Our customers' cold traps and manifolds end in 24/40 sockets, but their pumps come with KF 25 hoses.
We need a straight glass adapter, 24/40 cone to KF 25 flange, to join the two.

1. **Quantity and cost.** 500 a year, at a making cost of no more than $20 each, any special tooling included.
2. **Maker.** A scientific glass shop. It makes its own joints and has no press or moulds.
3. **Socket end.** Fits ASTM E676 24/40 sockets: 24 mm at the mouth, tapering 1:10 on the diameter, ground for 40 mm and open below. It must seal with ordinary joint grease.
4. **Retention.** A size 24 joint clip must hold the joint together when the system is vented. The clip's fork fits a 22 mm neck.
5. **Hose end.** ISO 2861 KF 25: 40 mm across, 3 mm edge, 15° back. It takes a centring ring with a 2 mm long spigot in a 26.2 mm recess, and an O-ring of 5 mm cord. The clamp has a 32 mm opening and an M5 wing nut, tightened by hand until the flanges stop on the ring.
6. **Vacuum.** Full vacuum inside, with a threefold margin on the outside pressure. It never sees internal pressure.
7. **Hose load.** A steady side pull of 10 N at the flange.
8. **Gas path.** At least 13 mm clear from end to end. Used upright, cone down, it must drain fully and take a bottle brush.
9. **Length.** No more than 100 mm overall, to fit under existing hoses.
10. **Environment.** Use from −40 to 200 °C. Washing in water, acetone, ethanol and bleach; autoclaving at 121 °C. Users must be able to see condensate inside.

---

## What the vacuum and the hose do to it

Two standard interfaces fix the ends. My freedom lies in the glass between them, the wall, and the way it is made.

- **Pull into the socket:** π/4 × 24² × 0.101 MPa = 46 N. Vacuum seats the cone; a clip is needed only after venting.
- **Side pull:** 10 N at the flange, carried through whatever neck stands above the socket.
- **Outside pressure:** 0.1 MPa, or 0.3 MPa with the margin.
- **Clamp:** it squeezes the O-ring through the flange's sloping back and bends the flange about its root. This is the severe load, because it lasts and puts glass in tension. I allow 7 MPa for lasting tension in annealed glass.

## Which glass, and how to get from 22 mm to 40 mm

| Choice | Option | What settles it | Result |
|---|---|---|---|
| Glass | Soda-lime | A sudden 100 K chill gives about 72,000 × 9×10⁻⁶ × 100 / 0.78 = 83 MPa | Rejected |
| | Fused silica | Best in thermal shock, but dearer and worked much hotter | Rejected on cost |
| | Borosilicate 3.3 | The same chill gives 64,000 × 3.3×10⁻⁶ × 100 / 0.8 = 26 MPa | Chosen, with slow cooling after the autoclave |
| Upper body | 22 mm neck carried up to the flange | The flange overhangs the tube by 9 mm a side, and 22 × 2.5 mm tube has only 153 mm² of section to gather it from | Rejected |
| | Wider barrel under the flange | The overhang is 4.9 mm, and 32 × 4 mm tube has 352 mm² of section | Chosen |
| Making | Moulded body | 500 × $20 is $10,000 a year for everything, and the shop has no press | Rejected |
| | One heavy tube drawn down | Some 55 mm must be drawn to 44% of its section at the neck, with the wall held even | Rejected |
| | Two tubes sealed together | One extra lathe operation, but each end starts near its size | Chosen |

The flange end starts as 32 × 4 mm tube and the cone end as 22 × 2.5 mm tube. A 28 × 2 mm tube would match the standard's pipe size, but has 163 mm² of section against 352 mm². The glassblower would have to gather about 2.2 times the length to fill the same flange.

## A cone that stops only on its taper

The ground cone is 24 mm at its wide end, 20 mm at its small end and 40 mm long. Its half angle is atan(0.05) = 2.86°, shallow enough for greased ground faces to wedge and hold. A flat shoulder as a second stop could land first and leave the taper loose, so there is none.

Below the cone, a 2 mm bevel narrows to 17.5 mm, with 0.6 mm radii on the tip's inner and outer edges. The 20 mm end enters the 24 mm mouth with 2 mm of room a side. The bevel also gives the grinding wheel somewhere to run out.

The bore is 15 mm at the tip and 17 mm at the cone's top. The cone's wall is about 2.5 mm at the small end and 3.5 mm at the wide end, so there is glass behind the ground surface.

## A step for the clip and a smooth way up

Above the cone the outside drops from 24 to 22 mm, which leaves a step of 1 mm a side for the clip. An 8 mm radius blends it into the neck.

The neck is 22 mm outside and 17 mm inside. Its section modulus is π/32 × (22⁴ − 17⁴)/22 = 673 mm³. The side pull acts 43.5 mm above its lower end, so the stress is 10 × 43.5 / 673 = 0.65 MPa. The neck can therefore stay as the tube was drawn, with no thickening.

The shoulder leads to a 31 mm barrel with a 24 mm bore. Radii of 10 and 22 mm keep the change gradual, which suits lathe work and annealing. The bore never narrows on the way up, so liquid runs down to the tip and a brush meets no pocket. A level seat for the ring at the top would leave a ledge (26.2 − 24) / 2 = 1.1 mm wide, where liquid could stay. The seat therefore slopes 30° down to the bore, a fall of 1.1 × tan 30° = 0.64 mm. The ring stops on the face and loses nothing. Whether a film still clings there is to be tested with water and the ring in place.

## Getting a clamp past a thick barrel

The 31 mm barrel leaves 0.5 mm a side in the clamp's 32 mm opening. The fillet at the flange's root must fit in there too. With a straight barrel, a 1.1 mm fillet would run out at 32.6 mm and the clamp would ride on it. A 0.6 mm fillet would clear, but makes a sharper notch where the glass is most loaded.

I ease the barrel in to 30.2 mm just under the flange instead. The 1.1 mm fillet then ends at 31.8 mm, and the wall there is still 3.1 mm. A centred clamp bears only on the 15° back.

## The sealing face

The recess is 26.2 mm across and 2.3 mm deep at its wall. Above the sloping seat, the 0.5 mm corner radius takes up 0.5 × tan 30° = 0.29 mm of that, so the ring's 2 mm spigot ends where the radius begins. A 0.5 mm chamfer leads the ring in. The flat face outside runs from 27.2 to 39 mm across, a land 5.9 mm wide for the 5 mm cord.

Each millimetre that the clamp closes on the radius brings the two flanges 2 × tan 15° = 0.54 mm together.

## One piece, two tubes

| Region | Material | Process | What it asks of the shape |
|---|---|---|---|
| Flange and barrel | Borosilicate 3.3, 32 × 4 tube | Gathered and tooled on the glass lathe | Round form, relief and radius at the root |
| Cone and neck | Borosilicate 3.3, 22 × 2.5 tube | Gathered and tooled to the taper | Enough wall behind the ground face |
| Seal under the shoulder | Same glass | Fused and worked smooth | Equal walls on both sides, large blends |
| Cone, rim, face and recess | Same glass | Diamond-ground after annealing | About 0.3 mm of stock, wheel run-out, no sharp inside corner |

The stock tube is the only bought material in the glass. Grease, clip and centring ring belong to the user.

## Order of work

1. Shape the flange end and neck it down; tool the cone end.
2. Seal the two, then bevel and fire-polish the tip.
3. Anneal at about 560 °C and cool slowly. This comes before grinding, so that the ground faces stay true.
4. Grind the cone to a ring gauge. Chuck again, true to the flange's back, and grind the rim, face and recess.
5. Wash, check for strain in polarised light, gauge both ends and test under vacuum.

In use: grease, cone into socket, clip, centring ring, hose flange, clamp, then evacuate.

## Check against the brief

| Need | Verdict |
|---|---|
| 500 a year, $20 | Not costed: the shop must price it, clamp and O-ring included, before release. Stock tube and no mould serve it; the seal, the second chucking and a supplied clamp and O-ring work against it |
| Glass shop, no press or moulds | Met: lathe work, annealing and grinding only |
| 24/40 socket | Met in size: 24 to 20 mm over 40 mm. Greased seal to be tested |
| Clip | Step and 22 mm neck provided; hold to be tested |
| KF 25 outline | Met: 40 mm across, 3 mm edge, 15° back, 26.2 mm recess |
| Hand-tightened clamp | Not met: up to 13 MPa at the flange root against 7 MPa; no margin, see below |
| Vacuum, threefold margin | Met in strength; leakage past the softer O-ring to be tested. Worst hoop compression, at the relief: 2 × 0.101 × 15.1² / (15.1² − 12²) = 0.55 MPa, or 1.6 MPa at three times, below even the 7 MPa allowed in tension |
| 10 N side pull | Met: 0.65 MPa in the neck against 7 MPa |
| 13 mm gas path, draining, brush | Gas path and brush met: 15 mm at the narrowest. The ring's seat falls 0.64 mm to the bore, so no ledge is left level; full draining to be tested with the ring in place |
| 100 mm long | Met: 89.5 mm |
| −40 to 200 °C, washing, visible condensate | Met by the glass if warmed and cooled slowly: 200 °C is far below its 560 °C annealing point, but a sudden 240 K chill would give 64,000 × 3.3×10⁻⁶ × 240 / 0.8 = 63 MPa, so a safe rate must be worked out before release. Condensate shows only above the frosted cone; the user's grease must suit the range, and the supplied clamp and O-ring are still to be proven over it |
| Autoclave | To be tested, with slow cooling |

**Weak spots, of which I accept only the last**

- **Flange root.** I estimate 6 to 10 MPa with the O-ring seated and up to 13 MPa at 90 N mm on the nut, against the 7 MPa I allow. The standard outline leaves little room to thicken it. The adapter must have a PTFE centring ring and a plastic or padded clamp, and the user must stop when the flanges meet the ring. About 250 N mm may crack it; fingers can reach that on a wing nut, and glass breaking under vacuum can cut. The adapter must therefore come with a padded clamp that cannot load the root past 7 MPa, and an O-ring soft enough to close below that. Both must be proven on the glass from −40 to 200 °C before release, and a softer O-ring may leak more.
- **Clamp clearance.** The barrel is thicker than the standard's 28 mm pipe, and the root fillet clears the opening by only 0.1 mm a side. The back stays as tooled, so every piece needs a clamp gauge. Whether tooling can hold so little is still open; if it can't, the relief must go deeper, which raises the stress at the root.
- **Internal pressure.** It pushes the cone out of the socket, so the adapter is for vacuum only.

What limits the clamp's pull, and how soft the O-ring must be, are still to be worked out, so the model below has neither part.

design.py (build123d, millimetres) builds the pieces and their assembly, and ends with product, the parts list, where each made piece names the folder of its shop programs. Its other words: bodies: what moves as one, the first standing still; order: each copy with the way it comes from, and how far; yearly: how many are made in a year; spec: the ratings, loads, sizes and flows of such a product.

FILE: design.py
"""Glass vacuum adapter: a ground 24/40 cone at one end, a KF 25 flange at the other."""
from math import atan, cos, degrees, radians, sin, tan

from build123d import *


LENGTH = 89.5

# Cone: standard taper 24/40, ASTM E676, frosted by grinding
CONE_D = 24
CONE_LENGTH = 40
TAPER = 1 / 10

# Tip: a fire-polished bevel that leads the cone in
TIP_LENGTH = 2
TIP_D = 17.5
TIP_BORE = 15
TIP_R = 0.6

# Neck, shoulder and barrel; heights run from the tip
NECK_D = 22
NECK_BORE = 17
FLARE_LENGTH = 2.5  # the cone's top stands proud of the neck, for a joint clip
FLARE_R = 8
SHOULDER_START = 55
SHOULDER_END = 65.5
NECK_BLEND_R = 10
BARREL_BLEND_R = 22
BARREL_D = 31  # over the standard's 28 mm pipe
BARREL_BORE = 24

# Flange: KF 25, ISO 2861
FLANGE_D = 40
FLANGE_EDGE = 3
BACK_ANGLE = 15
RECESS_D = 26.2  # seat of the centring ring
RECESS_DEPTH = 2.3  # at its wall
SEAT_ANGLE = 30  # down to the bore, so that the seat drains
RECESS_CHAMFER = 0.5  # lead-in for the ring
RECESS_R = 0.5  # in the seat's corner, below the end of the ring's 2 mm spigot
SEAT_EDGE_R = 0.3  # where the seat meets the bore
RIM_R = 0.5

# Root: the barrel is eased in under the flange, so that the fillet ends inside the usual 32 mm opening of a KF 25 clamp
ROOT_D = 30
ROOT_R = 1.1
RELIEF_LENGTH = 5
RELIEF_BLEND_R = 20

SMALL_D = CONE_D - TAPER * CONE_LENGTH
CONE_TOP = TIP_LENGTH + CONE_LENGTH
RIM_Z = LENGTH - FLANGE_EDGE
SEAT_Z = LENGTH - RECESS_DEPTH
SEAT_EDGE_Z = SEAT_Z - (RECESS_D - BARREL_BORE) / 2 * tan(radians(SEAT_ANGLE))
ROOT_Z = RIM_Z - (FLANGE_D - ROOT_D) / 2 * tan(radians(BACK_ANGLE))

# The wall's corners from the tip up: radius, height, blend
TIP = [(TIP_D / 2, 0, TIP_R)]
CONE = [(SMALL_D / 2, TIP_LENGTH, 0), (CONE_D / 2, CONE_TOP, 0)]
BODY = [
    (NECK_D / 2, CONE_TOP + FLARE_LENGTH, FLARE_R),
    (NECK_D / 2, SHOULDER_START, NECK_BLEND_R),
    (BARREL_D / 2, SHOULDER_END, BARREL_BLEND_R),
    (BARREL_D / 2, ROOT_Z - RELIEF_LENGTH, RELIEF_BLEND_R),
    (ROOT_D / 2, ROOT_Z, ROOT_R),
]
RIM = [(FLANGE_D / 2, RIM_Z, RIM_R), (FLANGE_D / 2, LENGTH, RIM_R)]
BORE = [
    (TIP_BORE / 2, 0, TIP_R),
    (NECK_BORE / 2, CONE_TOP, 0),
    (NECK_BORE / 2, SHOULDER_START, NECK_BLEND_R),
    (BARREL_BORE / 2, SHOULDER_END, BARREL_BLEND_R),
    (BARREL_BORE / 2, SEAT_EDGE_Z, SEAT_EDGE_R),
]
RECESS = [
    (RECESS_D / 2, SEAT_Z, RECESS_R),
    (RECESS_D / 2, LENGTH - RECESS_CHAMFER, 0),
    (RECESS_D / 2 + RECESS_CHAMFER, LENGTH, 0),
]


def make_adapter():
    """One glass body about Z, its tip at the origin."""
    corners = TIP + CONE + BODY + RIM + (BORE + RECESS)[::-1]
    with BuildPart() as adapter:
        with BuildSketch(Plane.XZ) as wall:
            Polygon(*[(r, z) for r, z, _ in corners], align=None)
            for r, z, blend in corners:
                if blend:
                    fillet(wall.vertices().sort_by_distance((r, z, 0))[0], blend)
        revolve(axis=Axis.Z)
    return adapter.part


LEAN = atan((FLANGE_D - SMALL_D) / 2 / (RIM_Z + RIM_R - TIP_LENGTH))
TIP_HEIGHT = SMALL_D / 2 * cos(LEAN) - TIP_LENGTH * sin(LEAN)
LYING = Location((0, 0, TIP_HEIGHT), (degrees(LEAN) - 90, 0, 0))


def on_axis(height):
    return [0, height * cos(LEAN), TIP_HEIGHT + height * sin(LEAN)]


if __name__ == "__main__":
    assembly = Compound(children=[
        LYING * make_adapter(),  # Adapter-1
    ])

# Where the hands take hold, and what resists them; socket, clip and ring are the user's own ware.
# A glass flange takes a PTFE centring ring and a plastic or padded clamp, never bare metal.
BY_BARREL = {"grip": "Adapter-1", "at": on_axis((SHOULDER_END + ROOT_Z) / 2)}
IN_SOCKET = {**BY_BARREL, "mate": "NS 24/40 socket", "hold": "socket", "by": ["grease", "taper"], "source": "estimated"}
CLIP = {"mate": "joint clip 24", "at": on_axis(CONE_TOP), "hold": "Adapter-1", "by": ["spring of the clip's arms"], "source": "estimated"}
RING = {"mate": "PTFE KF 25 centring ring", "at": on_axis(LENGTH), "hold": "Adapter-1", "by": ["slip fit in the recess"], "source": "estimated"}
CLAMP = {"mate": "plastic KF 25 clamp", "at": on_axis(RIM_Z), "hold": "clamp", "by": ["O-ring squeeze", "thread friction"], "source": "worked"}

product = {
    "name": "Glass vacuum adapter, 24/40 cone to KF 25 flange",
    "yearly": 500,
    "pieces": {"Adapter": {"folder": "adapter", "material": "borosilicate glass 3.3", "finish": "clear"}},
    "bodies": {"adapter": ["Adapter-1"]},
    "order": [{"put": ["Adapter-1"]}],
    "spec": {
        "mates": [["Adapter-1", "NS 24/40 cone"], ["Adapter-1", "KF 25"]],
        "wetted": ["Adapter-1"],
        "meets": ["water", "ethanol", "acetone", "bleach", "autoclave"],
        "range_c": [-40, 200],  # set by the user's grease, and by the clamp and O-ring that must come with the adapter
        "bar": -1,  # full vacuum; no overpressure, which lifts the cone out
        "grams": 46,
        "loads": [{"in": "Adapter-1", "bar": -1}],
        "flows": [{"of": "air", "bar": -1, "in": on_axis(TIP_LENGTH), "out": on_axis(RIM_Z), "bore": TIP_BORE}],
        "acts": [
            {"act": "lift", "mate": "bench", "from": 0, "to": 100, **BY_BARREL,
             "by": ["weight"], "source": "worked", "curve": [[0, 0], [1, 0.45], [100, 0.45]]},
            {"act": "ground joint in", **IN_SOCKET, "from": 0, "to": CONE_LENGTH,
             "curve": [[0, 0], [36, 0.2], [39.5, 2], [CONE_LENGTH, 10]]},
            {"act": "twist to spread the grease", **IN_SOCKET, "from": 0, "to": 90,
             "curve": [[0, 0], [3, 200], [15, 130], [90, 110]]},
            {"act": "joint clip on", **CLIP, "from": 0, "to": 15,
             "curve": [[0, 0], [5, 15], [9, 0], [12, -4], [15, 0]]},
            {"act": "seat the centring ring", **RING, "from": 0, "to": 2,
             "curve": [[0, 0], [1.9, 0.2], [2, 1]]},
            {"act": "tighten the clamp's wing nut", **CLAMP, "from": 0, "to": 1800,
             "curve": [[0, 5], [360, 25], [1780, 70], [1800, 90]]},
            {"act": "loosen the clamp's wing nut", **CLAMP, "from": 1800, "to": 0,
             "curve": [[1800, 65], [1780, 50], [360, 15], [0, 5]]},
            {"act": "lift the centring ring out", **RING, "from": 2, "to": 0,
             "curve": [[2, 0.5], [1.9, 0.2], [0, 0]]},
            {"act": "joint clip off", **CLIP, "from": 15, "to": 0,
             "curve": [[15, 0], [12, 12], [9, 0], [5, -5], [0, 0]]},
            {"act": "ground joint out", **IN_SOCKET, "from": CONE_LENGTH, "to": 0,
             "curve": [[CONE_LENGTH, 0], [39.9, 15], [39.5, 3], [36, 0.5], [0, 0]]},
        ],
    },
}
